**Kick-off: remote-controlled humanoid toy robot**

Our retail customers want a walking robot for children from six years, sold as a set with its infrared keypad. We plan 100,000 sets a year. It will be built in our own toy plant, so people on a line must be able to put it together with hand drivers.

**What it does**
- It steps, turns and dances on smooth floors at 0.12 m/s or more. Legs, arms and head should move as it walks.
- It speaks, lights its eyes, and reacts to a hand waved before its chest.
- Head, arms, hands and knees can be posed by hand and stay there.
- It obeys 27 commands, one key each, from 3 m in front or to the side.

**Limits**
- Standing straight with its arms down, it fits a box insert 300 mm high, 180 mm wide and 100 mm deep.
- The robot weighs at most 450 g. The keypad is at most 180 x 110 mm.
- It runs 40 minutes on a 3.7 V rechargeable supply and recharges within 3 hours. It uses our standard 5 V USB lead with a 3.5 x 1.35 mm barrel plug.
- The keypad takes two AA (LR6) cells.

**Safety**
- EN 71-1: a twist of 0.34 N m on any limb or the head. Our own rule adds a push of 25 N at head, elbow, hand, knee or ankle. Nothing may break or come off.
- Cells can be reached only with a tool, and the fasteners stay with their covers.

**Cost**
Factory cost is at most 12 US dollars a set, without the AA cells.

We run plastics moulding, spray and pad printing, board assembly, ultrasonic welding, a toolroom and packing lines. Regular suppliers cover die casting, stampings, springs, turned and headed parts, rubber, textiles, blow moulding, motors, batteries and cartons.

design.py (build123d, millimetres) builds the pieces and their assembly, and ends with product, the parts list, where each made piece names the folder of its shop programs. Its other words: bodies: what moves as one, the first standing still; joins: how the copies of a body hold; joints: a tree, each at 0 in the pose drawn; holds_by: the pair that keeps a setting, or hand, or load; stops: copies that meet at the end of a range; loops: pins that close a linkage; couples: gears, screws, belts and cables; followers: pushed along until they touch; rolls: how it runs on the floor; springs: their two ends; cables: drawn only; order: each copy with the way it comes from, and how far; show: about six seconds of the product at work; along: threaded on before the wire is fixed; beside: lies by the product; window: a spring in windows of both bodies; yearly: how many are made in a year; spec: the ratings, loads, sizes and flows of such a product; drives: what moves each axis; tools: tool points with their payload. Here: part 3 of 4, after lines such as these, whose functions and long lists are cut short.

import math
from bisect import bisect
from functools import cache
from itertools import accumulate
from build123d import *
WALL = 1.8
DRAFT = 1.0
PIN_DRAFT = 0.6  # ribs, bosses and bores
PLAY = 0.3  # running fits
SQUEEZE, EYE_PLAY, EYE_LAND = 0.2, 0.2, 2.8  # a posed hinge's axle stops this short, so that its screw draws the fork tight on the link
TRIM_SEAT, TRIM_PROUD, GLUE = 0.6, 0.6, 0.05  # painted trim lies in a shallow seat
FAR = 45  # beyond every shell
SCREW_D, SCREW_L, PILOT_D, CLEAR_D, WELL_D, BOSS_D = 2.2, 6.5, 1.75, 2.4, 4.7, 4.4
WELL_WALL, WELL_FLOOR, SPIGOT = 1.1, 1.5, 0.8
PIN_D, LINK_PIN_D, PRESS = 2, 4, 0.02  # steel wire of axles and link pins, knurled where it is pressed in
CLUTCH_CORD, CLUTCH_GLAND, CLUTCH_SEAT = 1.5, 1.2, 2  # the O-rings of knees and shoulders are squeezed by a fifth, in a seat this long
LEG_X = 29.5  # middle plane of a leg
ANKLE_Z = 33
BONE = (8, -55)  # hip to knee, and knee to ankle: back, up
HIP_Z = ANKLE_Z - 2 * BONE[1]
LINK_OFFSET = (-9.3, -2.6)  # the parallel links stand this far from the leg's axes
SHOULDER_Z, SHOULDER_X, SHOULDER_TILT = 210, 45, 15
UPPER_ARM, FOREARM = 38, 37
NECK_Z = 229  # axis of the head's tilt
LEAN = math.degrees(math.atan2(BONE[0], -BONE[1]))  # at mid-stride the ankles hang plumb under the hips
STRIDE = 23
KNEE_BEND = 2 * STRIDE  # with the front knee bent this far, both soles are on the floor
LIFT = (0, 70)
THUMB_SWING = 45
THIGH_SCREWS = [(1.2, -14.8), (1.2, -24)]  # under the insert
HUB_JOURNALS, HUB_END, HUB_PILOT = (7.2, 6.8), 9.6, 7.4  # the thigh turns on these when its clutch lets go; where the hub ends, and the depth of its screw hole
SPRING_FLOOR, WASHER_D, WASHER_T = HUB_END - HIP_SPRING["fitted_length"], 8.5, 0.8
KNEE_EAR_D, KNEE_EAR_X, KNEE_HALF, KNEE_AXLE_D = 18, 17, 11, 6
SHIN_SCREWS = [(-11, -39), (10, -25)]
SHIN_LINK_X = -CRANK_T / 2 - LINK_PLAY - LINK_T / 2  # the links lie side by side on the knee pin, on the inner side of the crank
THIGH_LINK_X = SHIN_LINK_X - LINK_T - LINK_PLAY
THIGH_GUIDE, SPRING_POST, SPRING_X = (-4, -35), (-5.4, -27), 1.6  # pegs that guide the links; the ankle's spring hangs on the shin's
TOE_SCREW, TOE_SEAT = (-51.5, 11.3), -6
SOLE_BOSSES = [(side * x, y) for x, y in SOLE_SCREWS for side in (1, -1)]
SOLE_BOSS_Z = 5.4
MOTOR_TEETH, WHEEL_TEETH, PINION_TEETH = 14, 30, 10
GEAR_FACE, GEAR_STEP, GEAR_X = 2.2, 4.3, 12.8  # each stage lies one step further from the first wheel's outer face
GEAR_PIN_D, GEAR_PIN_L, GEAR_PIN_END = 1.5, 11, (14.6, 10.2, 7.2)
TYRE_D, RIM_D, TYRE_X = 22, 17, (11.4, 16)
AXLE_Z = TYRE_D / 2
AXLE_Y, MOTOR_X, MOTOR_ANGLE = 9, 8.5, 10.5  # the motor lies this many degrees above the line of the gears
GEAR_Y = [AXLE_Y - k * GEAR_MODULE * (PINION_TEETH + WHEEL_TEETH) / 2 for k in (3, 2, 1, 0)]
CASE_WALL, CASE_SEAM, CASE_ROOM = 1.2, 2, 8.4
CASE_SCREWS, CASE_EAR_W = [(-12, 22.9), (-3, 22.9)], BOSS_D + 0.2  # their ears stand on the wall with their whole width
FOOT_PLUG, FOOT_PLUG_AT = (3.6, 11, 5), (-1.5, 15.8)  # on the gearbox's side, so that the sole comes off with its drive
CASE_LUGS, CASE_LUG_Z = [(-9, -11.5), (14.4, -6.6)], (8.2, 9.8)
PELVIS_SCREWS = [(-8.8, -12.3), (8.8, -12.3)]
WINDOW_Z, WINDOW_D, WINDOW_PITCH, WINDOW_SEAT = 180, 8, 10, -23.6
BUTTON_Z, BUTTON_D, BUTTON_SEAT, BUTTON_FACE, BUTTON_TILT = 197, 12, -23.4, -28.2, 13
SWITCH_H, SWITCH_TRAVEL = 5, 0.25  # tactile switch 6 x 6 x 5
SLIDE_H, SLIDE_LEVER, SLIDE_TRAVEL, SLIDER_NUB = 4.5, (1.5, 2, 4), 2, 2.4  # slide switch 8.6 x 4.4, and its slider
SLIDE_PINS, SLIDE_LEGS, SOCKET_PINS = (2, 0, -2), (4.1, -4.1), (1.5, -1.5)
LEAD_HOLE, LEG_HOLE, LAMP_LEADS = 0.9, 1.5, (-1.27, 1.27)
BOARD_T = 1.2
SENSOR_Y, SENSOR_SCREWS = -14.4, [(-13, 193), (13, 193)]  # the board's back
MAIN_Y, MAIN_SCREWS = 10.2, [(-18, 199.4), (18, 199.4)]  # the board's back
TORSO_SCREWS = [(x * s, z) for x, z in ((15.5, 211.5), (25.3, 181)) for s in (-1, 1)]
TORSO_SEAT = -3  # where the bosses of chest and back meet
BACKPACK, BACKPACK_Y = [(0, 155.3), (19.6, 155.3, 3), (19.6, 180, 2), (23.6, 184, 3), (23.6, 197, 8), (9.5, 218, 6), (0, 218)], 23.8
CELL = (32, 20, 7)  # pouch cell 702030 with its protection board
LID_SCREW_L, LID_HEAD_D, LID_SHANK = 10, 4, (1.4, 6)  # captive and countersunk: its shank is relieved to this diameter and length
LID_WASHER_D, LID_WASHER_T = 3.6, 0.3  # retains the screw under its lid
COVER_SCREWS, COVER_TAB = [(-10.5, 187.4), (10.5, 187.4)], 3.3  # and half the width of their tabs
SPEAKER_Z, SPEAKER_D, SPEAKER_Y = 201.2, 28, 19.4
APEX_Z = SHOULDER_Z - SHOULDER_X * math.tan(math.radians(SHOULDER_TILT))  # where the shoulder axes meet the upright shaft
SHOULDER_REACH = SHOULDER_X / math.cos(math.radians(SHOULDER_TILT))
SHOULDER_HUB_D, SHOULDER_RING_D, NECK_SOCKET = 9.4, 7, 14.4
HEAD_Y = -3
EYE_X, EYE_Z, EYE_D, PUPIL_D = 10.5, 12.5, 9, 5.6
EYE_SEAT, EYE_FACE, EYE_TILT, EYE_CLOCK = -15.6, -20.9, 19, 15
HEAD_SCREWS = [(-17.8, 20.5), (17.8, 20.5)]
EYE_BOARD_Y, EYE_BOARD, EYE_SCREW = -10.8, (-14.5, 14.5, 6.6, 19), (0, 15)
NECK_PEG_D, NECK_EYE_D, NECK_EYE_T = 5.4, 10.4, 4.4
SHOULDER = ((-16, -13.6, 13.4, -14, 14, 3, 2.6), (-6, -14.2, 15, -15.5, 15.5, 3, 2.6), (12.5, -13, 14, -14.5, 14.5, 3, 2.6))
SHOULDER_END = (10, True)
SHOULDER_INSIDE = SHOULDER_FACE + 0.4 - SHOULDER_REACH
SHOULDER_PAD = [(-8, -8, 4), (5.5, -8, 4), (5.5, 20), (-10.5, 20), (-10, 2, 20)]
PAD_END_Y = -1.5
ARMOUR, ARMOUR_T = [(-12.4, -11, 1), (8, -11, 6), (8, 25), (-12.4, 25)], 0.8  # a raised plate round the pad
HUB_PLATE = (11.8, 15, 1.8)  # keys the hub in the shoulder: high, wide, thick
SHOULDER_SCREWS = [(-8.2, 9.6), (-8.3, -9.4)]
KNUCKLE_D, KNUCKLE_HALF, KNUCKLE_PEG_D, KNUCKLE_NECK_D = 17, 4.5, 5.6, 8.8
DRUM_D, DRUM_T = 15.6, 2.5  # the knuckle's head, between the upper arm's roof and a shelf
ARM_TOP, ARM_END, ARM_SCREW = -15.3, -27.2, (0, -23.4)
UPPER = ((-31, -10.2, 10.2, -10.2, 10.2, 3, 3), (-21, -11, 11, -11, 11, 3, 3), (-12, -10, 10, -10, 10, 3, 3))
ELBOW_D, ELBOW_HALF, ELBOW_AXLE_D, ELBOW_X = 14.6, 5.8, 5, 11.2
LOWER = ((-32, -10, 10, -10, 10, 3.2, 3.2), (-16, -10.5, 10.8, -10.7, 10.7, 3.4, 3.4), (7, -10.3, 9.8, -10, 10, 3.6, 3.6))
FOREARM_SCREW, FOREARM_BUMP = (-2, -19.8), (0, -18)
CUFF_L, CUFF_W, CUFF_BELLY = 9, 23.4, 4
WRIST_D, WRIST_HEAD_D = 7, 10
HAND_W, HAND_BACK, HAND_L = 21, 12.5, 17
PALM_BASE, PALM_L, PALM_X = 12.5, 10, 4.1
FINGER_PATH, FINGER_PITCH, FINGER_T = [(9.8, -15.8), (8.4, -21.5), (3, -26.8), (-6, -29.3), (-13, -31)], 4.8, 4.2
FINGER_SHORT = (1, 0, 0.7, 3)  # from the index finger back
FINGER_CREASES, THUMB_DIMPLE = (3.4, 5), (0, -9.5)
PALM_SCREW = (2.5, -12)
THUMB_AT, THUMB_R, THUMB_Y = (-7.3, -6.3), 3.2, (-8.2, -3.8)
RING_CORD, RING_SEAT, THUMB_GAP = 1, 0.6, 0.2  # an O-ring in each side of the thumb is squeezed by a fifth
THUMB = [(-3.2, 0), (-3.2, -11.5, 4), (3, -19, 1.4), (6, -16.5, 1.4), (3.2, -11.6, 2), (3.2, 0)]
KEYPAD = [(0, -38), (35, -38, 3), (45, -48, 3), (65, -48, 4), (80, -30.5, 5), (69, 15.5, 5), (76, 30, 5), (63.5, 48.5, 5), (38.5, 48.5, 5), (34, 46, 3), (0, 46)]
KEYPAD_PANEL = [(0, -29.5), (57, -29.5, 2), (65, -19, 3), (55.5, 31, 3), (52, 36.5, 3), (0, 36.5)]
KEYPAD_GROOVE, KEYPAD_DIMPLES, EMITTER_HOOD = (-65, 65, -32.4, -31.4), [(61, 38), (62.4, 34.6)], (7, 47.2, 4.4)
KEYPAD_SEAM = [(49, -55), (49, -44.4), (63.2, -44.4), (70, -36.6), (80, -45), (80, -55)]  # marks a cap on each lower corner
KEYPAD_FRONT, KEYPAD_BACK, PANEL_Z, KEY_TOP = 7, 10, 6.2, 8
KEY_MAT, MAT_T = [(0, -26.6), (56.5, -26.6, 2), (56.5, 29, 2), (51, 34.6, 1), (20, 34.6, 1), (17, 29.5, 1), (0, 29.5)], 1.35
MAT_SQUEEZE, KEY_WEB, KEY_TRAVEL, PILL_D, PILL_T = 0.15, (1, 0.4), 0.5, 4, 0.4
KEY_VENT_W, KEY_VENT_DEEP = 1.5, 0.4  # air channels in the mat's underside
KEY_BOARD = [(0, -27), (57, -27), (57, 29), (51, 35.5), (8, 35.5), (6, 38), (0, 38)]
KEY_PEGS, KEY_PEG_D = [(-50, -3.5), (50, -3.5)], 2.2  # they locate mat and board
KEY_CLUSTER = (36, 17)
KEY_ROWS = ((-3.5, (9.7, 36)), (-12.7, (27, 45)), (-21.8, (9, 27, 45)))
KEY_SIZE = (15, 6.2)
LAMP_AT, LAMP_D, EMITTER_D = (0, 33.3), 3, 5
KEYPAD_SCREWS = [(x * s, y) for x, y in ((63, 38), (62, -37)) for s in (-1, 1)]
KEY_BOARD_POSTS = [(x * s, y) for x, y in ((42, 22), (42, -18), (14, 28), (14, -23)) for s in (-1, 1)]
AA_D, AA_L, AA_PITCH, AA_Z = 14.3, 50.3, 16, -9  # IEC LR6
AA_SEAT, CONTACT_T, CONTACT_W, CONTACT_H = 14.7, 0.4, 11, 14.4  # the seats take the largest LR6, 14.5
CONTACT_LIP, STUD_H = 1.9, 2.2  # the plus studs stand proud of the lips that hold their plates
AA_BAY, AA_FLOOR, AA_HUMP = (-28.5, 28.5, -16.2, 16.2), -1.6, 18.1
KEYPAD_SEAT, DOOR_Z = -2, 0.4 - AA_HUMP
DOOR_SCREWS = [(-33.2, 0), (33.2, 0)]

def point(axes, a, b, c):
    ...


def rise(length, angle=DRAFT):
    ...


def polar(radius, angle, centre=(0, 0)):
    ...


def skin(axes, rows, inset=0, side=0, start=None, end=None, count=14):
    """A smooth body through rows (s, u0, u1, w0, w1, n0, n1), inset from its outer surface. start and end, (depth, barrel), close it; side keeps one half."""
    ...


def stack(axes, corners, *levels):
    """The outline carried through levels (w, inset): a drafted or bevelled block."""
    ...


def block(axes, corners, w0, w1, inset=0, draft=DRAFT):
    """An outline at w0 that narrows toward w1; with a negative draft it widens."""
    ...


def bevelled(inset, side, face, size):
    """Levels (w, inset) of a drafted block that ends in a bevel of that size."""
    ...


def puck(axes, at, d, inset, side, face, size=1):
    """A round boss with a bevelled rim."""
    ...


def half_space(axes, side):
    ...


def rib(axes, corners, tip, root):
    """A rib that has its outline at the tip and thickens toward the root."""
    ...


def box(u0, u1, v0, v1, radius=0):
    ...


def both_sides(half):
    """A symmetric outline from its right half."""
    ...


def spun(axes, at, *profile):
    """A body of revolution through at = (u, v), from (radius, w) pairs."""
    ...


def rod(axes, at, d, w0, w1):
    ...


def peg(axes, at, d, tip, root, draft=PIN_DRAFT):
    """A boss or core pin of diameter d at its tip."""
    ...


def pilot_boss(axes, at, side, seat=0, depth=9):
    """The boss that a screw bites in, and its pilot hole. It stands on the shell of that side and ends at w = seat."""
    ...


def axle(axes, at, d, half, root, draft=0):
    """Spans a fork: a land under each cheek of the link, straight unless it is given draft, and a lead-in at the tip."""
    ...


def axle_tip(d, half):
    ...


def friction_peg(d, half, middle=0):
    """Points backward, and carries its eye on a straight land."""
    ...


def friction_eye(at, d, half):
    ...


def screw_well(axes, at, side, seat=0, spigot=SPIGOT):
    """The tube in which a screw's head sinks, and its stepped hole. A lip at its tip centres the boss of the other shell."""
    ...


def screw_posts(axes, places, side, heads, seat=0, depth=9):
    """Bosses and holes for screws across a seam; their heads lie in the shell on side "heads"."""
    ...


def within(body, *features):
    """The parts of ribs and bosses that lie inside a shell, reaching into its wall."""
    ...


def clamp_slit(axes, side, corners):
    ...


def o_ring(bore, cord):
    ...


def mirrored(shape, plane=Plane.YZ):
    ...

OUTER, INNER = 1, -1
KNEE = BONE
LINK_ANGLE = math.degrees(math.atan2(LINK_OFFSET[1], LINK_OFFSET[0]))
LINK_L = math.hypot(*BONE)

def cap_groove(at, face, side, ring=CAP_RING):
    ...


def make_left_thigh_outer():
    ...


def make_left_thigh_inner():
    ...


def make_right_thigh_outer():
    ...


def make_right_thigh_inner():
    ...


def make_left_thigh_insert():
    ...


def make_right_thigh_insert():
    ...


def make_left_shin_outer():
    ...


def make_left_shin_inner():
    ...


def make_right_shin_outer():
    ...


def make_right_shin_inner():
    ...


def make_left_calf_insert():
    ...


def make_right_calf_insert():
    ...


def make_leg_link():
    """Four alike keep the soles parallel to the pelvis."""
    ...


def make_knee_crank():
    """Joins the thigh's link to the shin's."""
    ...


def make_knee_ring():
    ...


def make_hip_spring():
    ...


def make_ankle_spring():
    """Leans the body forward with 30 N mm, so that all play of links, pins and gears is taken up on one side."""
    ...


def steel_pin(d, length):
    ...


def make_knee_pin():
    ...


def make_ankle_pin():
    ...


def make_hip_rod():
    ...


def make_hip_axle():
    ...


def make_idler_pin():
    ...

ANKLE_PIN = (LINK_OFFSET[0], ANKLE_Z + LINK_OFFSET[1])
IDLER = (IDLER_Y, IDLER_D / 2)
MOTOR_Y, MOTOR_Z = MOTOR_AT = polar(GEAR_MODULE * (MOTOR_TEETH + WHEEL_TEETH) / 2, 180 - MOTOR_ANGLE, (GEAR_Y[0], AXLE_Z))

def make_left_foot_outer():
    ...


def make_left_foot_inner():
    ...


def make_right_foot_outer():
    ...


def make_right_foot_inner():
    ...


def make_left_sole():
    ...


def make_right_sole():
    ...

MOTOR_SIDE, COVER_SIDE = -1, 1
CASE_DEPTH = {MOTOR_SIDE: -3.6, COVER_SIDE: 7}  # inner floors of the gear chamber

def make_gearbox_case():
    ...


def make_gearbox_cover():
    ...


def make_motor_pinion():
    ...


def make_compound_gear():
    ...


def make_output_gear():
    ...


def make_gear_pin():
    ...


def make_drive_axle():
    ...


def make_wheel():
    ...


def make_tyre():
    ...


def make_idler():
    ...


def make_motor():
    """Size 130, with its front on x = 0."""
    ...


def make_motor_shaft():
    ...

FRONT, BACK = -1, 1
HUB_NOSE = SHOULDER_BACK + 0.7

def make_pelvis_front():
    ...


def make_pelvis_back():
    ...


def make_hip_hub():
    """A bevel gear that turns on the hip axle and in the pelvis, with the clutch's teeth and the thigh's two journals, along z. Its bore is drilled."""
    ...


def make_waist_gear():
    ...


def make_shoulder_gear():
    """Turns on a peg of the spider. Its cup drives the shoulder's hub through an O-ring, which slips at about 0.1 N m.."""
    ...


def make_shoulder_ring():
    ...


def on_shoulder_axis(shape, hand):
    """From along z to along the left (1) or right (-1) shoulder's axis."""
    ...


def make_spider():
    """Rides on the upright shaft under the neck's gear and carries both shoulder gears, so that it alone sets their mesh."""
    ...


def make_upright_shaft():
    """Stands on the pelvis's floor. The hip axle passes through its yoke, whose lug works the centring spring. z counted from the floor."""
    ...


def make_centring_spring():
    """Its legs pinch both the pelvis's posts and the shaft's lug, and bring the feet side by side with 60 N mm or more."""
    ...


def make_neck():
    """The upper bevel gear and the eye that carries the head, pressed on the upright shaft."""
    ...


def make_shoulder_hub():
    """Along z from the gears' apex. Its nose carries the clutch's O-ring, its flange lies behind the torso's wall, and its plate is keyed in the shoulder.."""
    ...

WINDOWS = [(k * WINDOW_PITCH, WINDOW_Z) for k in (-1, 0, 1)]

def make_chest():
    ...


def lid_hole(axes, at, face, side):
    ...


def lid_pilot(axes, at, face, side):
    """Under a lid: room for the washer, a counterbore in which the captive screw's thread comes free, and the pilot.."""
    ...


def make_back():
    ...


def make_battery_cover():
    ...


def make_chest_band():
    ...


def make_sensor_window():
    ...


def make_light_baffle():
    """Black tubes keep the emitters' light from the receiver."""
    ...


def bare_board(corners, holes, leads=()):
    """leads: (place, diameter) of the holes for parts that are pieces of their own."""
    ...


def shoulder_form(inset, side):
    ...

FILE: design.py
def shoulder_openings(side):
    """The hub's eye, and the slot whose ends stop the knuckle's neck."""
    neck = KNUCKLE_NECK_D / 2
    low, high = polar(neck, 180 + LIFT[0]), polar(neck, LIFT[1])
    slot = [low, polar(30, LIFT[0] - 90, low), (30, -30), polar(30, LIFT[1] - 90, high), high]
    return [rod("YZX", (0, 0), SHOULDER_HUB_D + 0.04, SHOULDER_INSIDE - 2, SHOULDER_INSIDE + 3), block("XZY", slot, -side, side * (KNUCKLE_HALF + PLAY), -rise(1))]


def pad_patch(inset):
    return block("XZY", SHOULDER_PAD, PAD_END_Y - inset, -FAR, inset, 0)


def plate_pocket(side):
    """Takes one end of the hub's plate, and ties the screws' bosses to the wall."""
    (high, _, thick), wall, tip = HUB_PLATE, SHOULDER_INSIDE + WALL, side * (KNUCKLE_HALF + PLAY)
    reach = SHOULDER_SCREWS[0][1] if side == FRONT else FAR
    return rib("XZY", box(wall - 1, wall + thick + 1.2, -reach, reach), tip, side * FAR) - block("XZY", box(wall, wall + thick + 0.05, -high / 2, high / 2), 0, side * 13, -0.03, PIN_DRAFT)


def shoulder_half(side):
    with BuildPart() as half:
        add(shoulder_form(0, side))
        add(skin("XZY", SHOULDER, -ARMOUR_T, side, end=SHOULDER_END) & block("XZY", ARMOUR, -side, side * FAR))
        add(shoulder_form(WALL, side), mode=Mode.SUBTRACT)
        add(within(shoulder_form(WALL / 2, side), plate_pocket(side)))
        add(shoulder_openings(side), mode=Mode.SUBTRACT)
        if side == FRONT:
            bosses, holes = screw_posts("XZY", SHOULDER_SCREWS, side, BACK)
            add(within(shoulder_form(WALL / 2, side), *bosses, peg("XZY", (0, 0), KNUCKLE_PEG_D + 1.4, -KNUCKLE_HALF, -FAR)))
            add(friction_peg(KNUCKLE_PEG_D, KNUCKLE_HALF))
            add([*holes, pilot_boss("XZY", (0, 0), side, KNUCKLE_HALF, 15)[1]], mode=Mode.SUBTRACT)
            add(pad_patch(-0.1) - skin("XZY", SHOULDER, TRIM_SEAT - ARMOUR_T, end=SHOULDER_END), mode=Mode.SUBTRACT)
        else:
            wells, holes = zip(screw_well("XZY", (0, 0), side, KNUCKLE_HALF, 0), *(screw_well("XZY", at, side, 0, 0) for at in SHOULDER_SCREWS))
            add(within(shoulder_form(WALL / 2, side), *wells))
            add(holes, mode=Mode.SUBTRACT)
    return half.part


@cache
def make_left_shoulder_front():
    return shoulder_half(FRONT)


@cache
def make_left_shoulder_back():
    return shoulder_half(BACK)


def make_right_shoulder_front():
    return mirrored(make_left_shoulder_front())


def make_right_shoulder_back():
    return mirrored(make_left_shoulder_back())


@cache
def make_left_shoulder_pad():
    with BuildPart() as pad:
        add(skin("XZY", SHOULDER, -TRIM_PROUD - ARMOUR_T, end=SHOULDER_END) & pad_patch(0))
        add(skin("XZY", SHOULDER, TRIM_SEAT - ARMOUR_T - GLUE, end=SHOULDER_END), mode=Mode.SUBTRACT)
    return pad.part


def make_right_shoulder_pad():
    return mirrored(make_left_shoulder_pad())


def make_knuckle():
    """Lifts in the shoulder; the upper arm twists on its neck and hangs on its wide head."""
    head, neck = ARM_TOP - WALL - 0.1, KNUCKLE_NECK_D / 2
    with BuildPart() as knuckle:
        add([puck("XZY", (0, 0), KNUCKLE_D, 0, side, KNUCKLE_HALF, 0.8) for side in (FRONT, BACK)])
        add(spun("XYZ", (0, 0), (neck, -6), (neck, head + 0.4), (neck + 0.4, head), (DRUM_D / 2, head - 0.06), (DRUM_D / 2, head - DRUM_T + 0.1), (1, head - DRUM_T)))
        for side in (FRONT, BACK):
            add(peg("XZY", (0, 0), KNUCKLE_D - 4.4, side * 1.2, side * 6) - peg("XZY", (0, 0), KNUCKLE_PEG_D + 3, side * 7, 0), mode=Mode.SUBTRACT)
            add(block("XZY", box(-1.1, 1.1, ARM_TOP - 0.5, -9, 1), side * 1.1, side * 6, draft=-DRAFT), mode=Mode.SUBTRACT)
        add(friction_eye((0, 0), KNUCKLE_PEG_D, KNUCKLE_HALF), mode=Mode.SUBTRACT)
    return knuckle.part


@cache
def upper_arm_form(inset, side):
    barrel = skin("ZYX", UPPER, inset, side, count=6) & block("YZX", box(-FAR, FAR, ARM_END, ARM_TOP), -side, side * FAR, inset - rise(1))
    half = ELBOW_D / 2
    tongue = block("YZX", [(-half, ARM_END + 4), (-half, -UPPER_ARM - half, half - 0.1), (half, -UPPER_ARM - half, half - 0.1), (half, ARM_END + 4)], 0, side * (ELBOW_HALF - inset), inset)
    return barrel + tongue


def upper_arm_openings():
    neck, roof = KNUCKLE_NECK_D / 2, ARM_TOP - WALL
    return [spun("XYZ", (0, 0), (neck + 1, roof - 0.6), (neck, roof + 0.4), (neck, ARM_TOP + 2))]


def upper_arm_half(side):
    """The same two halves serve both arms."""
    with BuildPart() as half:
        add(upper_arm_form(0, side))
        add(upper_arm_form(WALL, side), mode=Mode.SUBTRACT)
        bosses, holes = screw_posts("YZX", [ARM_SCREW], side, INNER, depth=8.5)
        shelf = ARM_TOP - WALL - DRUM_T - 0.2
        add(within(upper_arm_form(WALL / 2, side), *bosses, rib("YZX", box(-FAR, FAR, shelf - 1.2, shelf), 0, side * FAR)))  # under the knuckle's head
        add(within(upper_arm_form(WALL / 2, side), rib("YZX", box(-1.6, 1.6, ARM_SCREW[1], shelf - 0.6), 0, side * FAR)))
        if side == OUTER:
            add(clamp_slit("YZX", side, box(-FAR, FAR, 4 - UPPER_ARM, 0)), mode=Mode.SUBTRACT)
        add([*holes, *upper_arm_openings(), rod("YZX", (0, -UPPER_ARM), (ELBOW_AXLE_D if side == OUTER else axle_tip(ELBOW_AXLE_D, ELBOW_HALF)) + EYE_PLAY, 0, side * FAR)], mode=Mode.SUBTRACT)
    return half.part


def make_upper_arm_outer():
    return upper_arm_half(OUTER)


def make_upper_arm_inner():
    return upper_arm_half(INNER)


@cache
def forearm_form(inset, side):
    edge = ELBOW_D / 2 + 0.05
    ends = block("YZX", [(-FAR, CUFF_L - FOREARM), (FAR, CUFF_L - FOREARM), (FAR, 4), (3, 4), (-4, -edge), (-FAR, -edge)], -side, side * FAR, inset - rise(1))
    return (skin("ZYX", LOWER, inset, side, count=8) & ends) + puck("YZX", (0, 0), ELBOW_D, inset, side, ELBOW_X, 0.8)


def forearm_openings(side):
    """The fork, whose rear and floor stop the elbow, and the wrist's eye."""
    edge = ELBOW_D / 2 + 0.05
    return [block("YZX", [(-20, -edge), (edge, -edge, edge - 0.3), (edge, 20), (-20, 20)], -side, side * ELBOW_HALF, -0.12, 0.6), rod("XYZ", (0, 0), WRIST_D, -FOREARM, CUFF_L - FOREARM + 3)]


def forearm_half(side):
    with BuildPart() as half:
        add(forearm_form(0, side))
        if side == OUTER:
            add(spun("YZX", FOREARM_BUMP, (5.5, 9.4), (5, 11.2), (3, 12.1)))
        add(forearm_form(WALL, side), mode=Mode.SUBTRACT)
        add(forearm_openings(side), mode=Mode.SUBTRACT)
        bosses, holes = screw_posts("YZX", [FOREARM_SCREW], side, INNER, depth=8.5)
        if side == OUTER:
            add([*within(forearm_form(WALL / 2, side), *bosses), axle("YZX", (0, 0), ELBOW_AXLE_D, ELBOW_HALF, ELBOW_X - 1)])
            add([*holes, pilot_boss("YZX", (0, 0), side, -ELBOW_HALF, 14)[1], clamp_slit("YZX", side, box(-FAR, FAR, -FAR, -10))], mode=Mode.SUBTRACT)
        else:
            well, hole = screw_well("YZX", (0, 0), side, -ELBOW_HALF, 0)
            add(within(forearm_form(WALL / 2, side), *bosses, well))
            add([*holes, hole], mode=Mode.SUBTRACT)
        add(cap_groove((0, 0), ELBOW_X, side, (6.8, 9)), mode=Mode.SUBTRACT)
    return half.part


@cache
def make_left_forearm_outer():
    return forearm_half(OUTER)


@cache
def make_left_forearm_inner():
    return forearm_half(INNER)


def make_right_forearm_outer():
    return mirrored(make_left_forearm_outer())


def make_right_forearm_inner():
    return mirrored(make_left_forearm_inner())


def cuff_form(inset):
    half = CUFF_W / 2
    return stack("XYZ", box(-half, half, -half, half, 8.5), (CUFF_L - inset, 0.4 + inset), (CUFF_BELLY, inset), (0.2 - inset, 1.6 + inset))


def make_cuff():
    half = CUFF_W / 2
    with BuildPart() as cuff:
        add(cuff_form(0))
        add(block("XYZ", box(-half, half, -half, half, 8.5), 0, CUFF_L - 1.5, 2.7), mode=Mode.SUBTRACT)
        add(rod("XYZ", (0, 0), WRIST_HEAD_D + PLAY, 0, FAR), mode=Mode.SUBTRACT)
    return cuff.part


def hand_form(inset):
    return stack("YZX", both_sides([(0, 0.2 - HAND_L), (HAND_W / 2 - 0.2, 0.2 - HAND_L, 1), (HAND_W / 2 - 0.2, -0.2, 3), (0, -0.2)]), *bevelled(inset, OUTER, HAND_BACK, 2))


def finger(y, short):
    """Oval, jointed at the path's corners, with a crease in each of its first two links."""
    path = [Vector(x, y, z) for x, z in FINGER_PATH]
    way = (path[-1] - path[-2]).normalized()
    path[-1:] = [path[-1] - way * (short + 1.5), path[-1] - way * short]
    ring = lambda centre, along, wide, thick: Wire.make_ellipse(wide * (FINGER_PITCH / 2 + 0.3), thick * FINGER_T / 2, Plane(centre, x_dir=(0, 1, 0), z_dir=along))
    rings = []
    for k, centre in enumerate(path):
        onward = (path[k + 1] - centre).normalized() if k < len(path) - 1 else way
        rings.append(ring(centre, onward + ((centre - path[k - 1]).normalized() if k else Vector(0, 0, -1)), *((1, 1), (1, 1), (1, 1), (1, 0.95), (0.94, 0.85), (0.5, 0.4))[k]))
        if k < len(FINGER_CREASES):
            rings += [ring(centre + onward * (FINGER_CREASES[k] + step), onward, 1, thick) for step, thick in ((-0.7, 1), (0, 0.82), (0.7, 1))]
    return Solid.make_loft(rings, ruled=True)


def wrist_bore():
    return peg("XYZ", (0, 0), 2.8, 1.8, FAR)


@cache
def make_left_hand():
    head = CUFF_L + WALL + 0.1
    with BuildPart() as hand:
        add(hand_form(0))
        add([finger((k - 1.5) * FINGER_PITCH, short) for k, short in enumerate(FINGER_SHORT)])
        add(block("YZX", box(0.8 - HAND_W / 2, HAND_W / 2 - 0.8, -HAND_L, 1 - HAND_L), 0, FINGER_PATH[0][0], draft=-2 * DRAFT))  # web under the fingers' roots
        add(hand_form(WALL), mode=Mode.SUBTRACT)
        boss, pilot = pilot_boss("YZX", PALM_SCREW, OUTER)
        add(within(hand_form(WALL / 2), boss))
        add(spun("XYZ", (0, 0), (6, 0.1), (6, 1.8), (WRIST_D / 2 + 1.5, 1.9), (WRIST_D / 2 + 0.4, 2.3), (WRIST_D / 2, 3.4), (WRIST_D / 2, CUFF_L - 2.5), (WRIST_D / 2 + 0.8, CUFF_L - 1.7), (WRIST_HEAD_D / 2, CUFF_L - 1.65), (WRIST_HEAD_D / 2, CUFF_L - 0.15), (WRIST_D / 2, CUFF_L - 0.1),
                 (WRIST_D / 2, head), (WRIST_HEAD_D / 2, head + 0.03), (WRIST_HEAD_D / 2, head + 1.5), (1, head + 1.6)))  # wrist peg
        add(rod("XYZ", (0, 0), 12, -0.6, 0.2) & half_space("YZX", OUTER))
        add([pilot, wrist_bore()], mode=Mode.SUBTRACT)
    return hand.part


def make_right_hand():
    return mirrored(make_left_hand())


def palm_form(inset):
    half = HAND_W / 2 - 0.2
    return stack("YZX", box(-half, half, -PALM_L, -0.2, 3), *bevelled(inset, INNER, PALM_BASE, 1)) + block("YZX", box(-half - 0.15, half + 0.15, -HAND_L, -4, 1.2), 0, inset * 0.8 - PALM_X, inset)


def thumb_slot():
    stop = THUMB_AT[1] + (THUMB_R - (PALM_BASE - WALL + THUMB_AT[0]) * math.cos(math.radians(THUMB_SWING))) / math.sin(math.radians(THUMB_SWING))  # the open thumb meets this edge
    return block("YZX", box(THUMB_Y[0] - 0.1, THUMB_Y[1] + 0.1, -HAND_L, stop), -PALM_X, -FAR, draft=-PIN_DRAFT)


def thumb_pin_hole():
    return rod("XZY", THUMB_AT, PIN_D - PRESS, -FAR, FAR)


@cache
def make_left_palm():
    with BuildPart() as palm:
        add(palm_form(0))
        add(palm_form(WALL), mode=Mode.SUBTRACT)
        well, hole = screw_well("YZX", PALM_SCREW, INNER)
        cheeks = [rib("YZX", box(y + s * THUMB_GAP, y + s * (THUMB_GAP + 1.2), 0.5 - PALM_L, -1), -PALM_X, -FAR) for y, s in zip(THUMB_Y, (-1, 1))]
        add(within(palm_form(WALL / 2), well, *cheeks))
        add([hole, thumb_slot(), thumb_pin_hole()], mode=Mode.SUBTRACT)
    return palm.part


def make_right_palm():
    return mirrored(make_left_palm())


def make_thumb():
    half = (THUMB_Y[1] - THUMB_Y[0]) / 2
    with BuildPart() as thumb:
        for side in (FRONT, BACK):
            add([stack("XZY", THUMB, (0, 0), (side * (half - 0.7), 0.03), (side * half, 0.7)), peg("XZY", (0, 0), 2 * THUMB_R - 0.1, side * half, 0)])
        add([rod("XZY", (0, 0), PIN_D + 0.15, -FAR, FAR), *(peg("XZY", THUMB_DIMPLE, 2.4, side * (half - 0.6), side * 4, 10) for side in (FRONT, BACK))], mode=Mode.SUBTRACT)
        add([rod("XZY", (0, 0), PIN_D + 2 * RING_CORD + 0.5, side * (half - RING_SEAT), side * FAR) for side in (FRONT, BACK)], mode=Mode.SUBTRACT)
    return thumb.part


def make_thumb_pin():
    return steel_pin(PIN_D, HAND_W - 1)


# ---------------------------------------------------------------- keypad
MAT_Z = PANEL_Z - WALL - MAT_T + MAT_SQUEEZE
EMITTER_Z = 0


def key_outlines():
    """The 27 keys."""
    w, h = KEY_SIZE[0] / 2, KEY_SIZE[1] / 2
    keys = [box(s * x - w, s * x + w, y - h, y + h, 1) for y, xs in KEY_ROWS for x in xs for s in (-1, 1)]
    tall = [(4.5, 7.7), (13, 13.4), (13, 15.2), (-13, 15.2), (-13, 13.4), (-4.5, 7.7)]
    wide = [(8.4, -4), (15.6, -9.4), (18, -8.4), (18, 8.4), (15.6, 9.4), (8.4, 4)]
    for x in (-KEY_CLUSTER[0], KEY_CLUSTER[0]):
        cluster = [box(-5.6, 5.6, -4.9, 4.9), *([(u, s * v) for u, v in tall] for s in (1, -1)), *([(s * u, v) for u, v in wide] for s in (1, -1))]
        keys += [[(x + u, KEY_CLUSTER[1] + v, 0.8) for u, v in key] for key in cluster]
    middle = ([(10.5, 19), (13, 22), (10.5, 26.5)], [(0, 6), (11, 11), (10, 16)], [(7, -15.8), (10.5, -9.6)])  # demonstration, voice and stop
    return keys + [[(u, v, 0.8) for u, v in both_sides(key)] for key in middle]


def key_middles():
    return [(sum(c[0] for c in key) / len(key), sum(c[1] for c in key) / len(key)) for key in key_outlines()]


def emitter_hood(inset, side):
    half, reach, high = EMITTER_HOOD
    return stack("XYZ", both_sides([(0, 41), (half + 2, 41), (half + 2, reach - 2), (half - 2, reach, 2), (0, reach)]), *bevelled(inset, side, high, 0.8))


def keypad_front_form(inset):
    body = stack("XYZ", both_sides(KEYPAD), *bevelled(inset, 1, KEYPAD_FRONT, 2.5)) + emitter_hood(inset, 1)
    return body - block("XYZ", both_sides(KEYPAD_PANEL), PANEL_Z - inset, KEYPAD_FRONT + 1, -inset / 2, -30)


def keypad_marks():
    """The groove under the keys, the dimples, and the seams of the corner caps."""
    floor = KEYPAD_FRONT - 0.4
    caps = [[(s * x, y) for x, y in KEYPAD_SEAM] for s in (1, -1)]
    seams = [block("XYZ", cap, 0.8, FAR, -0.3, 0) - block("XYZ", cap, 0, FAR, 0.3, 0) - keypad_front_form(0.4) for cap in caps]
    return [block("XYZ", box(*KEYPAD_GROOVE), floor, floor + 1, draft=-20), *(peg("XYZ", (s * x, y), 1.8, floor, floor + 1, 20) for x, y in KEYPAD_DIMPLES for s in (1, -1)), *seams]


def keypad_back_form(inset):
    x0, x1, y0, y1 = AA_BAY
    body = stack("XYZ", both_sides(KEYPAD), *bevelled(inset, -1, KEYPAD_BACK, 2.5)) + stack("XYZ", box(x0 - 11.4, x1 + 11.4, y0 - 6.4, y1 + 6.4, 5), *bevelled(inset, -1, AA_HUMP, 2))
    return body + emitter_hood(inset, -1) - block("XYZ", box(*AA_BAY, 1), AA_FLOOR + inset * 0.8, -FAR, -inset * 0.7, -PIN_DRAFT)


def emitter_opening():
    return rod("XZY", (0, EMITTER_Z), EMITTER_D + 0.2, KEYPAD[-1][1] - 3, KEYPAD[-1][1] + 3)


def make_keypad_front():
    with BuildPart() as front:
        add(keypad_front_form(0))
        add(keypad_front_form(WALL), mode=Mode.SUBTRACT)
        bosses, holes = screw_posts("XYZ", KEYPAD_SCREWS, 1, -1, KEYPAD_SEAT, 7.6)
        add([peg("XYZ", at, BOSS_D, KEYPAD_SEAT, KEYPAD_FRONT - 1) for at in KEYPAD_SCREWS])
        fence = [rib("XYZ", corners, MAT_Z - BOARD_T - 0.5, PANEL_Z - 0.5) for s in (1, -1) for corners in (box(s * 57.1, s * 58.3, -18, 4), box(s * 30, s * 45, -28.3, -27.1), box(s * 30, s * 45, 35.6, 36.8))]  # round the board
        add([*fence, *(spun("XYZ", at, (KEY_PEG_D / 2 - 0.3, MAT_Z - BOARD_T - 0.5), (KEY_PEG_D / 2, MAT_Z - BOARD_T), (KEY_PEG_D / 2 + 0.03, PANEL_Z - 1)) for at in KEY_PEGS)])
        add(keypad_marks(), mode=Mode.SUBTRACT)
        add([*holes, emitter_opening(), rod("XYZ", LAMP_AT, LAMP_D + 0.3, 0, FAR), *(block("XYZ", key, 3, KEY_TOP, -0.25, 0) for key in key_outlines())], mode=Mode.SUBTRACT)
    return front.part


def door_outline():
    x0, x1, y0, y1 = AA_BAY
    return box(x0 - 8, x1 + 8, y0 - 1.2, y1 + 1.2, 3)


def saddles():
    """Two ribs across the bay, with a seat for each cell."""
    width = AA_SEAT
    seats = [rod("YZX", (y, AA_Z), width, -FAR, FAR) + block("XYZ", box(-FAR, FAR, y - width / 2, y + width / 2), AA_Z, -FAR, draft=0) for y in (AA_PITCH / 2, -AA_PITCH / 2)]
    return [rib("XYZ", box(x - 0.65, x + 0.65, AA_BAY[2] - 0.5, AA_BAY[3] + 0.5), AA_Z - 2, AA_FLOOR + 0.5) - seats for x in (-14, 14)]


def contact_guides():
    """Lips at the bay's ends, behind which the contact plates slide in."""
    x, edge, tip, root = AA_BAY[1], (AA_PITCH + CONTACT_W) / 2, AA_Z - 2, AA_FLOOR + 0.5
    lips = [(end, s * (edge - 1), s * (AA_BAY[3] + 0.5)) for end in (1, -1) for s in (1, -1)] + [(1, *(s * (edge - CONTACT_W + 1) for s in (-1, 1)))]
    webs = [(end, s * (edge + 0.2), s * (AA_BAY[3] + 0.5)) for end in (1, -1) for s in (1, -1)] + [(1, -0.7, 0.7)]
    return [rib("XYZ", box(end * (x - CONTACT_LIP), end * (x - back), y0, y1), tip, root) for parts, back in ((lips, CONTACT_T + 0.3), (webs, -0.5)) for end, y0, y1 in parts]


def make_keypad_back():
    x0, x1, y0, y1 = AA_BAY
    with BuildPart() as back:
        add(keypad_back_form(0))
        add(keypad_back_form(WALL), mode=Mode.SUBTRACT)
        tubes, wells = zip(*(screw_well("XYZ", at, -1, KEYPAD_SEAT) for at in KEYPAD_SCREWS))
        add(within(keypad_back_form(WALL / 2), *tubes, *(peg("XYZ", at, BOSS_D, DOOR_Z - WALL + LID_SCREW_L + 0.5, -FAR) for at in DOOR_SCREWS)))
        add([*saddles(), *contact_guides()])
        add([peg("XYZ", at, 3, MAT_Z - BOARD_T, 0.9 - KEYPAD_BACK) for at in KEY_BOARD_POSTS])
        add([*wells, emitter_opening(), block("XYZ", door_outline(), DOOR_Z, -FAR, -0.15, 0), *(lid_pilot("XYZ", at, DOOR_Z - WALL, -1) for at in DOOR_SCREWS),
             *(rod("XYZ", (x1 - 1.6, s * AA_PITCH / 2), 2.2, 1, AA_FLOOR - 1) for s in (1, -1))], mode=Mode.SUBTRACT)
    return back.part


def make_keypad_door():
    seat = DOOR_Z
    with BuildPart() as door:
        add(stack("XYZ", door_outline(), (seat, 0), (seat - WALL + 0.4, 0.05), (seat - WALL, 0.45)))
        add([rib("XYZ", box(x - 0.6, x + 0.6, -13, 13), AA_Z - AA_SEAT / 2, seat - 0.5) for x in (-14, 14, 0.8 - AA_BAY[1], AA_BAY[1] - 0.8)])  # over the cells and the contact plates
        add([lid_hole("XYZ", at, seat - WALL, -1) for at in DOOR_SCREWS], mode=Mode.SUBTRACT)
    return door.part


def pill_places():
    return [Pos(*at, MAT_Z + KEY_TRAVEL) for at in key_middles()]


def make_carbon_pill():
    """Moulded into the underside of a key."""
    with BuildPart() as pill:
        Cylinder(PILL_D / 2, PILL_T, align=(Align.CENTER, Align.CENTER, Align.MIN))
    return pill.part


def key_vents():
    """Outlines of the channels that let the air under every key out to the mat's edge: along the rows, across both clusters and up the middle.."""
    half, (x, y), out = KEY_VENT_W / 2, KEY_CLUSTER, 2 * FAR
    return [*(box(-out, out, row - half, row + half) for row, _ in KEY_ROWS),
            *(box(s * x / 2, s * out, y - half, y + half) for s in (-1, 1)),
            *(box(column - half, column + half, y / 2, out) for column in (-x, 0, x))]


def make_key_mat():
    with BuildPart() as mat:
        add(block("XYZ", both_sides(KEY_MAT), MAT_Z, MAT_Z + MAT_T, draft=0))
        add([stack("XYZ", key, (MAT_Z + MAT_T, 0), (KEY_TOP - 0.4, 0.05), (KEY_TOP, 0.45)) for key in key_outlines()])
        add([block("XYZ", key, MAT_Z, MAT_Z + MAT_T - KEY_WEB[1], -KEY_WEB[0], 0) for key in key_outlines()], mode=Mode.SUBTRACT)  # each key hangs on a thin web
        add([block("XYZ", vent, MAT_Z, MAT_Z + KEY_VENT_DEEP, draft=0) for vent in key_vents()], mode=Mode.SUBTRACT)
        add([rod("XYZ", at, PILL_D + 1, MAT_Z + KEY_TRAVEL + 0.15, MAT_Z + MAT_T) for at in key_middles()])
        add([place * make_carbon_pill() for place in pill_places()], mode=Mode.SUBTRACT)
        add([rod("XYZ", at, CLEAR_D, 0, KEY_TOP) for at in KEY_PEGS], mode=Mode.SUBTRACT)
    return mat.part


def make_key_board():
    return bare_board(both_sides(KEY_BOARD), KEY_PEGS, [((LAMP_AT[0] + x, LAMP_AT[1]), LEAD_HOLE) for x in LAMP_LEADS])


# ---------------------------------------------------------------- bought parts
def tapping_screw(length):
    with BuildPart() as screw:
        add(spun("XYZ", (0, 0), (0.2, -length), (SCREW_D / 2, 1.76 - length), (SCREW_D / 2, 0), (2.1, 0), (2.1, 1.06), (1.4, 1.83)))
        with Locations((0, 0, 1.83)):
            Box(2.2, 0.5, 2, mode=Mode.SUBTRACT)
            Box(0.5, 2.2, 2, mode=Mode.SUBTRACT)
    return screw.part


def make_screw():
    return tapping_screw(SCREW_L)


def make_hip_screw():
    """Its washer head takes the clutch's spring."""
    with BuildPart() as screw:
        add([tapping_screw(SCREW_L + WASHER_T).moved(Pos(0, 0, WASHER_T)), rod("XYZ", (0, 0), WASHER_D, 0, WASHER_T)])
    return screw.part


def make_lid_screw():
    """Its origin is the top of its head."""
    shank_d, relief = LID_SHANK
    with BuildPart() as screw:
        add(spun("XYZ", (0, 0), (0.7, -LID_SCREW_L), (SCREW_D / 2, 0.5 - LID_SCREW_L), (SCREW_D / 2, -relief), (shank_d / 2, -relief), (shank_d / 2, (shank_d - LID_HEAD_D) / 2), (LID_HEAD_D / 2, 0)))
        Box(2, 0.5, 1.4, mode=Mode.SUBTRACT)
        Box(0.5, 2, 1.4, mode=Mode.SUBTRACT)
    return screw.part


def make_lid_washer():
    """It snaps over the thread and grips the relieved shank."""
    with BuildPart() as washer:
        Cylinder(LID_WASHER_D / 2, LID_WASHER_T, align=(Align.CENTER, Align.CENTER, Align.MAX))
        Hole(LID_SHANK[0] / 2 - 0.1)
    return washer.part


def make_foot_plug():
    """Plug and socket, joined; it lies along y with its back on x = 0."""
    high, long, wide = FOOT_PLUG
    with BuildPart() as plug:
        Box(high, long - 3, wide, align=(Align.MAX, Align.CENTER, Align.CENTER))
        with Locations((-high / 2, 0, 0)):
            Box(high - 0.8, long, wide - 1)
    return plug.part


def make_lithium_cell():
    with BuildPart() as cell:
        Box(*CELL, align=(Align.CENTER, Align.CENTER, Align.MIN))
        fillet(cell.edges().filter_by(Axis.X), 1.8)
    return cell.part


def make_speaker():
    """Its rim lies on z = 0 and it sounds toward +z."""
    with BuildPart() as speaker:
        add(spun("XYZ", (0, 0), (6.75, -5), (6.75, -3.1), (11, -3.1), (11.7, -1.1), (SPEAKER_D / 2, -1.1), (SPEAKER_D / 2, 0), (12, 0), (11, -0.5), (4.8, -1.8), (1, -0.8)))
    return speaker.part


def make_tact_switch():
    with BuildPart() as body:
        Box(6, 6, 3.5, align=(Align.CENTER, Align.CENTER, Align.MIN))
        with GridLocations(7.5, 4.5, 2, 2):
            Box(1.5, 0.7, 0.3, align=(Align.CENTER, Align.CENTER, Align.MIN))
        add(rod("XYZ", (0, 0), 3.6, 2.7 - SWITCH_TRAVEL, 4), mode=Mode.SUBTRACT)
        add(rod("XYZ", (0, 0), 4.6, 2.7 - SWITCH_TRAVEL, 3.1), mode=Mode.SUBTRACT)
    return body.part


def make_tact_button():
    with BuildPart() as button:
        add(spun("XYZ", (0, 0), (2.2, 2.7), (2.2, 3.1), (1.75, 3.1), (1.75, SWITCH_H)))
    return button.part


def leads(places, wide, thick, length):
    return [block("XYZ", box(x - wide / 2, x + wide / 2, y - thick / 2, y + thick / 2), -length, 0.5, draft=0) for x, y in places]

def make_slide_switch():
    with BuildPart() as body:
        Box(4.4, 8.6, SLIDE_H, align=(Align.CENTER, Align.CENTER, Align.MIN))
        add([block("XYZ", box(-0.85, 0.85, -2, 2), 3, 5, draft=0), block("XYZ", box(-1.6, 1.6, -3, 3), 3, 4, draft=0)], mode=Mode.SUBTRACT)
        add([*leads([(0, y) for y in SLIDE_PINS], 0.4, 0.6, 3.2), *leads([(0, y) for y in SLIDE_LEGS], 1.1, 0.3, 3)])
    return body.part


def make_switch_lever():
    wide, long, high = SLIDE_LEVER
    with BuildPart() as lever:
        add([block("XYZ", box(-wide / 2, wide / 2, 0, long), 3.05, SLIDE_H + high, draft=0), block("XYZ", box(-1.5, 1.5, -0.8, 2.8), 3.05, 3.95, draft=0)])
    return lever.part


def make_charging_socket():
    """Takes a 3.5 x 1.35 barrel plug."""
    with BuildPart() as socket:
        Box(5.4, 6, 10.6, align=(Align.CENTER, Align.CENTER, Align.MIN))
        add(rod("XYZ", (0, 0), 3.8, 2, 11), mode=Mode.SUBTRACT)
        add([rod("XYZ", (0, 0), 1.3, 2, 9.6), *leads([(0, y) for y in SOCKET_PINS], 0.7, 0.3, 2.5)])
    return socket.part


def lamp(d, length):
    with BuildPart() as led:
        Cylinder(d / 2, length, align=(Align.CENTER, Align.CENTER, Align.MIN))
        fillet(led.edges().sort_by(Axis.Z)[-1], d / 2 - 0.1)
        Cylinder(d / 2 + 0.4, 1, align=(Align.CENTER, Align.CENTER, Align.MIN))
    return led.part


def make_indicator():
    with BuildPart() as led:
        add([lamp(LAMP_D, 5.2), *leads([(x, 0) for x in LAMP_LEADS], 0.5, 0.5, 2.5)])
    return led.part


def make_emitter():
    """Its two leads are bent to lie under the board."""
    with BuildPart() as led:
        add(lamp(EMITTER_D, 8.6))
        for x in LAMP_LEADS:
            add(block("YZX", [(-0.25, 0), (-0.25, -3), (MAT_Z - BOARD_T, -3), (MAT_Z - BOARD_T, -1), (0.25, -1), (0.25, 0)], x - 0.25, x + 0.25, draft=0))
    return led.part


def make_thumb_ring():
    return o_ring(PIN_D, RING_CORD)


def make_aa_cell():
    with BuildPart() as cell:
        add(spun("XYZ", (0, 0), (6.75, 0), (AA_D / 2, 0.5), (AA_D / 2, 48.6), (6.75, 49.1), (2.55, 49.1), (2.55, AA_L)))
    return cell.part


def cell_contact(studs, springs):
    """A plate against the bay's end wall, with a stud for each plus pole and a conical spring for each minus pole; the springs are 9 long when free."""
    places, spring = studs + springs, 2 * AA_BAY[1] - AA_L - STUD_H - CONTACT_T + 0.3
    with BuildPart() as contact:
        add(block("XYZ", box(-CONTACT_H / 2, CONTACT_H / 2, min(places) - CONTACT_W / 2, max(places) + CONTACT_W / 2, 1), 0, CONTACT_T, draft=0))
        add([spun("XYZ", (0, y), (2.8, CONTACT_T), (2, STUD_H)) for y in studs])
        add([spun("XYZ", (0, y), (4.2, CONTACT_T), (2.4, CONTACT_T + spring)) - spun("XYZ", (0, y), (3.7, CONTACT_T), (1.9, CONTACT_T + spring)) for y in springs])
    return contact.part


def make_plus_contact():
    return cell_contact([0], [])


def make_minus_contact():
    return cell_contact([], [0])


def make_bridge_contact():
    return cell_contact([-AA_PITCH / 2], [AA_PITCH / 2])


LEFT, RIGHT = 1, -1
HANDS = (LEFT, RIGHT)
POSE = {LEFT: dict(knee=0, swing=8, lift=65, twist=68, elbow=88, wrist=47, thumb=20), RIGHT: dict(knee=KNEE_BEND, swing=30, lift=2, twist=18, elbow=88, wrist=-25, thumb=20)}
POSE_TILT = -8
KEYPAD_AT, KEYPAD_TURN = (-190, -23), 37

TRUNK = Pos(0, 0, ANKLE_Z + 2 * math.hypot(*BONE) * math.cos(math.radians(STRIDE)) - HIP_Z)
HIPS = TRUNK * Pos(0, 0, HIP_Z)
SHAFT = TRUNK * Rot(0, 0, STRIDE)
SKULL = SHAFT * Pos(0, 0, NECK_Z) * Rot(0, POSE_TILT, 0) * Pos(0, HEAD_Y, 0)
PAD = Pos(*KEYPAD_AT, -KEYPAD[3][1] + rise(KEYPAD_BACK)) * Rot(0, 0, KEYPAD_TURN) * Rot(90, 0, 0)
FACING = Rot(90, 0, 0)  # a board or cap whose z looks forward
ACROSS = Rot(0, 90, 0)  # a pin along x
TURNED = {LEFT: Rot(0, 0, 0), RIGHT: Rot(0, 0, 180)}  # pieces that both sides share


def limb_frames(hand):
    pose, at = POSE[hand], {}
    at["thigh"] = HIPS * Pos(hand * LEG_X, 0, 0) * Rot(hand * STRIDE - LEAN, 0, 0)
    at["shin"] = at["thigh"] * Pos(0, *BONE) * Rot(pose["knee"], 0, 0)
    knee, ankle = at["shin"].position, (at["shin"] * Pos(0, *BONE)).position
    at["foot"] = Pos(ankle.X, ankle.Y, 0)
    at["crank"] = Pos(knee) * Rot(LINK_ANGLE - 180, 0, 0)
    at["knee pin"] = Pos(knee) * Pos(0, *LINK_OFFSET)
    at["thigh link"] = at["knee pin"] * Rot(hand * STRIDE, 0, 0) * Pos(hand * THIGH_LINK_X, 0, LINK_L / 2) * ACROSS
    at["shin link"] = at["knee pin"] * Rot(hand * STRIDE + pose["knee"], 0, 0) * Pos(hand * SHIN_LINK_X, 0, -LINK_L / 2) * ACROSS
    hook, post = (at["foot"] * Pos(hand * SPRING_X, *ANKLE_PIN)).position, (at["shin"] * Pos(hand * SPRING_X, *SPRING_POST)).position
    at["ankle spring"] = Plane(hook, z_dir=post - hook).location * Pos(0, 0, -LINK_PIN_D / 2)
    at["hip spring"] = at["thigh"] * Pos(hand * SPRING_FLOOR, 0, 0) * Rot(0, hand * 90, 0)
    at["hip hub"] = HIPS * Rot(hand * STRIDE, 0, 0) * Rot(0, hand * 90, 0)
    at["shoulder gear"] = TRUNK * on_shoulder_axis(Rot(0, 0, -STRIDE), hand)
    at["shoulder"] = TRUNK * Pos(0, 0, APEX_Z) * Rot(0, -hand * SHOULDER_TILT, 0) * Rot(-pose["swing"], 0, 0) * Pos(hand * SHOULDER_REACH, 0, 0)
    at["shoulder hub"] = at["shoulder"] * Pos(-hand * SHOULDER_REACH, 0, 0) * Rot(0, hand * 90, 0)
    at["knuckle"] = at["shoulder"] * Rot(0, -hand * pose["lift"], 0)
    at["upper arm"] = at["knuckle"] * Rot(0, 0, hand * pose["twist"])
    at["forearm"] = at["upper arm"] * Pos(0, 0, -UPPER_ARM) * Rot(-pose["elbow"], 0, 0)
    at["cuff"] = at["forearm"] * Pos(0, 0, -FOREARM)
    at["hand"] = at["cuff"] * Rot(0, 0, hand * pose["wrist"])
    at["thumb"] = at["hand"] * Pos(hand * THUMB_AT[0], sum(THUMB_Y) / 2, THUMB_AT[1]) * Rot(0, hand * pose["thumb"], 0)
    return at


AT = {hand: limb_frames(hand) for hand in HANDS}
L, R = AT[LEFT], AT[RIGHT]
GEAR_TURN = list(accumulate(range(3), lambda turn, _: (180 - turn * PINION_TEETH) / WHEEL_TEETH, initial=180 / WHEEL_TEETH - MOTOR_ANGLE))  # teeth in mesh
EYE_PLACES = [SKULL * Pos(hand * EYE_X, EYE_SEAT, EYE_Z) * FACING * Rot(0, 0, -hand * (90 + EYE_CLOCK)) for hand in HANDS]
WHEEL_PLACES = [AT[hand]["foot"] * Pos(s * TYRE_X[0], GEAR_Y[3], AXLE_Z) * TURNED[s] for hand in HANDS for s in HANDS]
SWITCH_PLACE = TRUNK * Pos(0, SENSOR_Y - BOARD_T, BUTTON_Z) * FACING
REAR = Rot(-90, 0, 0)  # a part whose z looks backward


def screws_at(frame, axes, places, w, side):
    """Screws whose heads bear at w and look toward that side."""
    return [frame * Plane(point(axes, *at, w), z_dir=point(axes, 0, 0, side)).location for at in places]


def limb_screws(hand):
    at = AT[hand]
    sunk = lambda link, places, seat=0: screws_at(at[link], "YZX", places, hand * (seat - WELL_FLOOR), -hand)  # from the inner side
    return {"thigh": screws_at(at["thigh"], "YZX", THIGH_SCREWS, hand * WELL_FLOOR, hand), "knee": sunk("thigh", [KNEE], -KNEE_HALF), "shin": sunk("shin", SHIN_SCREWS), "toe": sunk("foot", [TOE_SCREW], TOE_SEAT),
            "sole": screws_at(at["foot"], "XYZ", SOLE_BOSSES, SOLE_BOSS_Z - 1.3, -1),
            "gearbox": screws_at(at["foot"], "YZX", CASE_SCREWS, CASE_SEAM + 2, 1), "lugs": screws_at(at["foot"], "XYZ", CASE_LUGS, CASE_LUG_Z[1], 1),
            "shoulder": screws_at(at["shoulder"], "XZY", [(0, 0)], KNUCKLE_HALF + WELL_FLOOR, BACK) + screws_at(at["shoulder"], "XZY", [(hand * x, z) for x, z in SHOULDER_SCREWS], WELL_FLOOR, BACK),
            "upper arm": sunk("upper arm", [ARM_SCREW]),
            "forearm": sunk("forearm", [FOREARM_SCREW]) + sunk("forearm", [(0, 0)], -ELBOW_HALF), "hand": sunk("hand", [PALM_SCREW])}


SCREWS = {(job, hand): places for hand in HANDS for job, places in limb_screws(hand).items()} | {
    "pelvis": screws_at(HIPS, "XZY", PELVIS_SCREWS, WELL_FLOOR, BACK),
    "torso": screws_at(TRUNK, "XZY", TORSO_SCREWS, TORSO_SEAT + WELL_FLOOR, BACK),
    "sensor board": screws_at(TRUNK, "XZY", SENSOR_SCREWS, SENSOR_Y, BACK),
    "main board": screws_at(TRUNK, "XZY", MAIN_SCREWS, MAIN_Y - BOARD_T, FRONT),
    "head": screws_at(SKULL, "XZY", HEAD_SCREWS, WELL_FLOOR, BACK) + screws_at(SKULL, "XZY", [(0, 0)], NECK_EYE_T / 2 - HEAD_Y + WELL_FLOOR, BACK),
    "eye board": screws_at(SKULL, "XZY", [EYE_SCREW], EYE_BOARD_Y, BACK),
    "keypad": screws_at(PAD, "XYZ", KEYPAD_SCREWS, KEYPAD_SEAT - WELL_FLOOR, -1)}
LID_SCREWS = screws_at(TRUNK, "XZY", COVER_SCREWS, BACKPACK_Y, BACK) + screws_at(PAD, "XYZ", DOOR_SCREWS, DOOR_Z - WALL, -1)


def copies(piece, places):
    return [place * piece for place in places]


if __name__ == "__main__":
    assembly = Compound(children=[
        L["foot"] * make_left_foot_outer(),  # Left foot outer-1
        L["foot"] * make_left_foot_inner(),  # Left foot inner-1
        L["foot"] * make_left_sole(),  # Left sole-1
        L["shin"] * make_left_shin_outer(),  # Left shin outer-1
        L["shin"] * make_left_shin_inner(),  # Left shin inner-1
        L["shin"] * make_left_calf_insert(),  # Left calf insert-1
        L["thigh"] * make_left_thigh_outer(),  # Left thigh outer-1
        L["thigh"] * make_left_thigh_inner(),  # Left thigh inner-1
        L["thigh"] * make_left_thigh_insert(),  # Left thigh insert-1
        L["shoulder"] * make_left_shoulder_front(),  # Left shoulder front-1
        L["shoulder"] * make_left_shoulder_back(),  # Left shoulder back-1
        L["shoulder"] * make_left_shoulder_pad(),  # Left shoulder pad-1
        L["forearm"] * make_left_forearm_outer(),  # Left forearm outer-1
        L["forearm"] * make_left_forearm_inner(),  # Left forearm inner-1
        L["hand"] * make_left_hand(),  # Left hand-1
        L["hand"] * make_left_palm(),  # Left palm-1
        R["foot"] * make_right_foot_outer(),  # Right foot outer-1
        R["foot"] * make_right_foot_inner(),  # Right foot inner-1
        R["foot"] * make_right_sole(),  # Right sole-1
        R["shin"] * make_right_shin_outer(),  # Right shin outer-1
        R["shin"] * make_right_shin_inner(),  # Right shin inner-1
        R["shin"] * make_right_calf_insert(),  # Right calf insert-1
        R["thigh"] * make_right_thigh_outer(),  # Right thigh outer-1
        R["thigh"] * make_right_thigh_inner(),  # Right thigh inner-1
        R["thigh"] * make_right_thigh_insert(),  # Right thigh insert-1
        R["shoulder"] * make_right_shoulder_front(),  # Right shoulder front-1
        R["shoulder"] * make_right_shoulder_back(),  # Right shoulder back-1
        R["shoulder"] * make_right_shoulder_pad(),  # Right shoulder pad-1
        R["forearm"] * make_right_forearm_outer(),  # Right forearm outer-1
        R["forearm"] * make_right_forearm_inner(),  # Right forearm inner-1
        R["hand"] * make_right_hand(),  # Right hand-1
        R["hand"] * make_right_palm(),  # Right palm-1
        *copies(make_gearbox_case(), [AT[hand]["foot"] for hand in HANDS]),  # Gearbox case
        *copies(make_gearbox_cover(), [AT[hand]["foot"] for hand in HANDS]),  # Gearbox cover
        *copies(make_motor(), [AT[hand]["foot"] * Pos(MOTOR_X, *MOTOR_AT) for hand in HANDS]),  # Motor
        *copies(make_foot_plug(), [AT[hand]["foot"] * Pos(CASE_DEPTH[MOTOR_SIDE] - CASE_WALL, *FOOT_PLUG_AT) for hand in HANDS]),  # Foot plug
        *copies(make_motor_shaft(), [AT[hand]["foot"] * Pos(MOTOR_X, *MOTOR_AT) for hand in HANDS]),  # Motor shaft
        *copies(make_motor_pinion(), [AT[hand]["foot"] * Pos(GEAR_X, *MOTOR_AT) * Rot(-MOTOR_ANGLE, 0, 0) for hand in HANDS]),  # Motor pinion
        *copies(make_compound_gear(), [AT[hand]["foot"] * Pos(GEAR_X - k * GEAR_STEP, GEAR_Y[k], AXLE_Z) * Rot(GEAR_TURN[k], 0, 0) for hand in HANDS for k in range(3)]),  # Compound gear
        *copies(make_gear_pin(), [AT[hand]["foot"] * Pos(GEAR_PIN_END[k] - GEAR_PIN_L / 2, GEAR_Y[k], AXLE_Z) * ACROSS for hand in HANDS for k in range(3)]),  # Gear pin
        *copies(make_output_gear(), [AT[hand]["foot"] * Pos(GEAR_X - 3 * GEAR_STEP, GEAR_Y[3], AXLE_Z) * Rot(GEAR_TURN[3], 0, 0) for hand in HANDS]),  # Output gear
        *copies(make_drive_axle(), [AT[hand]["foot"] * Pos(0, GEAR_Y[3], AXLE_Z) * ACROSS for hand in HANDS]),  # Drive axle
        *copies(make_wheel(), WHEEL_PLACES),  # Wheel
        *copies(make_tyre(), WHEEL_PLACES),  # Tyre
        *copies(make_idler(), [AT[hand]["foot"] * Pos(0, *IDLER) for hand in HANDS]),  # Idler
        *copies(make_idler_pin(), [AT[hand]["foot"] * Pos(0, *IDLER) * ACROSS for hand in HANDS]),  # Idler pin
        *copies(make_ankle_pin(), [AT[hand]["foot"] * Pos(0, *ANKLE_PIN) * ACROSS for hand in HANDS]),  # Ankle pin
        *copies(make_knee_crank(), [AT[hand]["crank"] for hand in HANDS]),  # Knee crank
        *copies(make_knee_pin(), [AT[hand]["knee pin"] * TURNED[hand] * ACROSS for hand in HANDS]),  # Knee pin
        *copies(make_knee_ring(), [AT[hand]["shin"] * Pos(s * (KNEE_HALF - WALL - CLUTCH_SEAT / 2), 0, 0) * ACROSS for hand in HANDS for s in (hand, -hand)]),  # Knee ring
        *copies(make_ankle_spring(), [AT[hand]["ankle spring"] for hand in HANDS]),  # Ankle spring
        *copies(make_leg_link(), [AT[hand][link] for hand in HANDS for link in ("thigh link", "shin link")]),  # Leg link
        *copies(make_hip_hub(), [AT[hand]["hip hub"] for hand in HANDS]),  # Hip hub
        *copies(make_hip_spring(), [AT[hand]["hip spring"] for hand in HANDS]),  # Hip spring
        *copies(make_hip_screw(), [AT[hand]["hip hub"] * Pos(0, 0, LEG_X + HUB_END) for hand in HANDS]),  # Hip screw
        HIPS * ACROSS * make_hip_axle(),  # Hip axle-1
        HIPS * make_centring_spring(),  # Centring spring-1
        HIPS * make_pelvis_front(),  # Pelvis front-1
        HIPS * make_pelvis_back(),  # Pelvis back-1
        HIPS * Pos(0, *LINK_OFFSET) * ACROSS * make_hip_rod(),  # Hip rod-1
        SHAFT * make_upright_shaft(),  # Upright shaft-1
        SHAFT * Pos(0, 0, HIP_Z) * Rot(180, 0, 0) * make_waist_gear(),  # Waist gear-1
        TRUNK * make_spider(),  # Spider-1
        SHAFT * make_neck(),  # Neck-1
        *copies(make_shoulder_gear(), [AT[hand]["shoulder gear"] for hand in HANDS]),  # Shoulder gear
        *copies(make_shoulder_ring(), [AT[hand]["shoulder hub"] * Pos(0, 0, HUB_NOSE + CLUTCH_SEAT / 2) for hand in HANDS]),  # Shoulder ring
        *copies(make_shoulder_hub(), [AT[hand]["shoulder hub"] for hand in HANDS]),  # Shoulder hub
        TRUNK * make_chest(),  # Chest-1
        TRUNK * make_back(),  # Back-1
        TRUNK * make_chest_band(),  # Chest band-1
        TRUNK * make_light_baffle(),  # Light baffle-1
        TRUNK * make_battery_cover(),  # Battery cover-1
        *copies(make_sensor_window(), [TRUNK * Pos(x, WINDOW_SEAT, z) * FACING for x, z in WINDOWS[::2]]),  # Sensor window
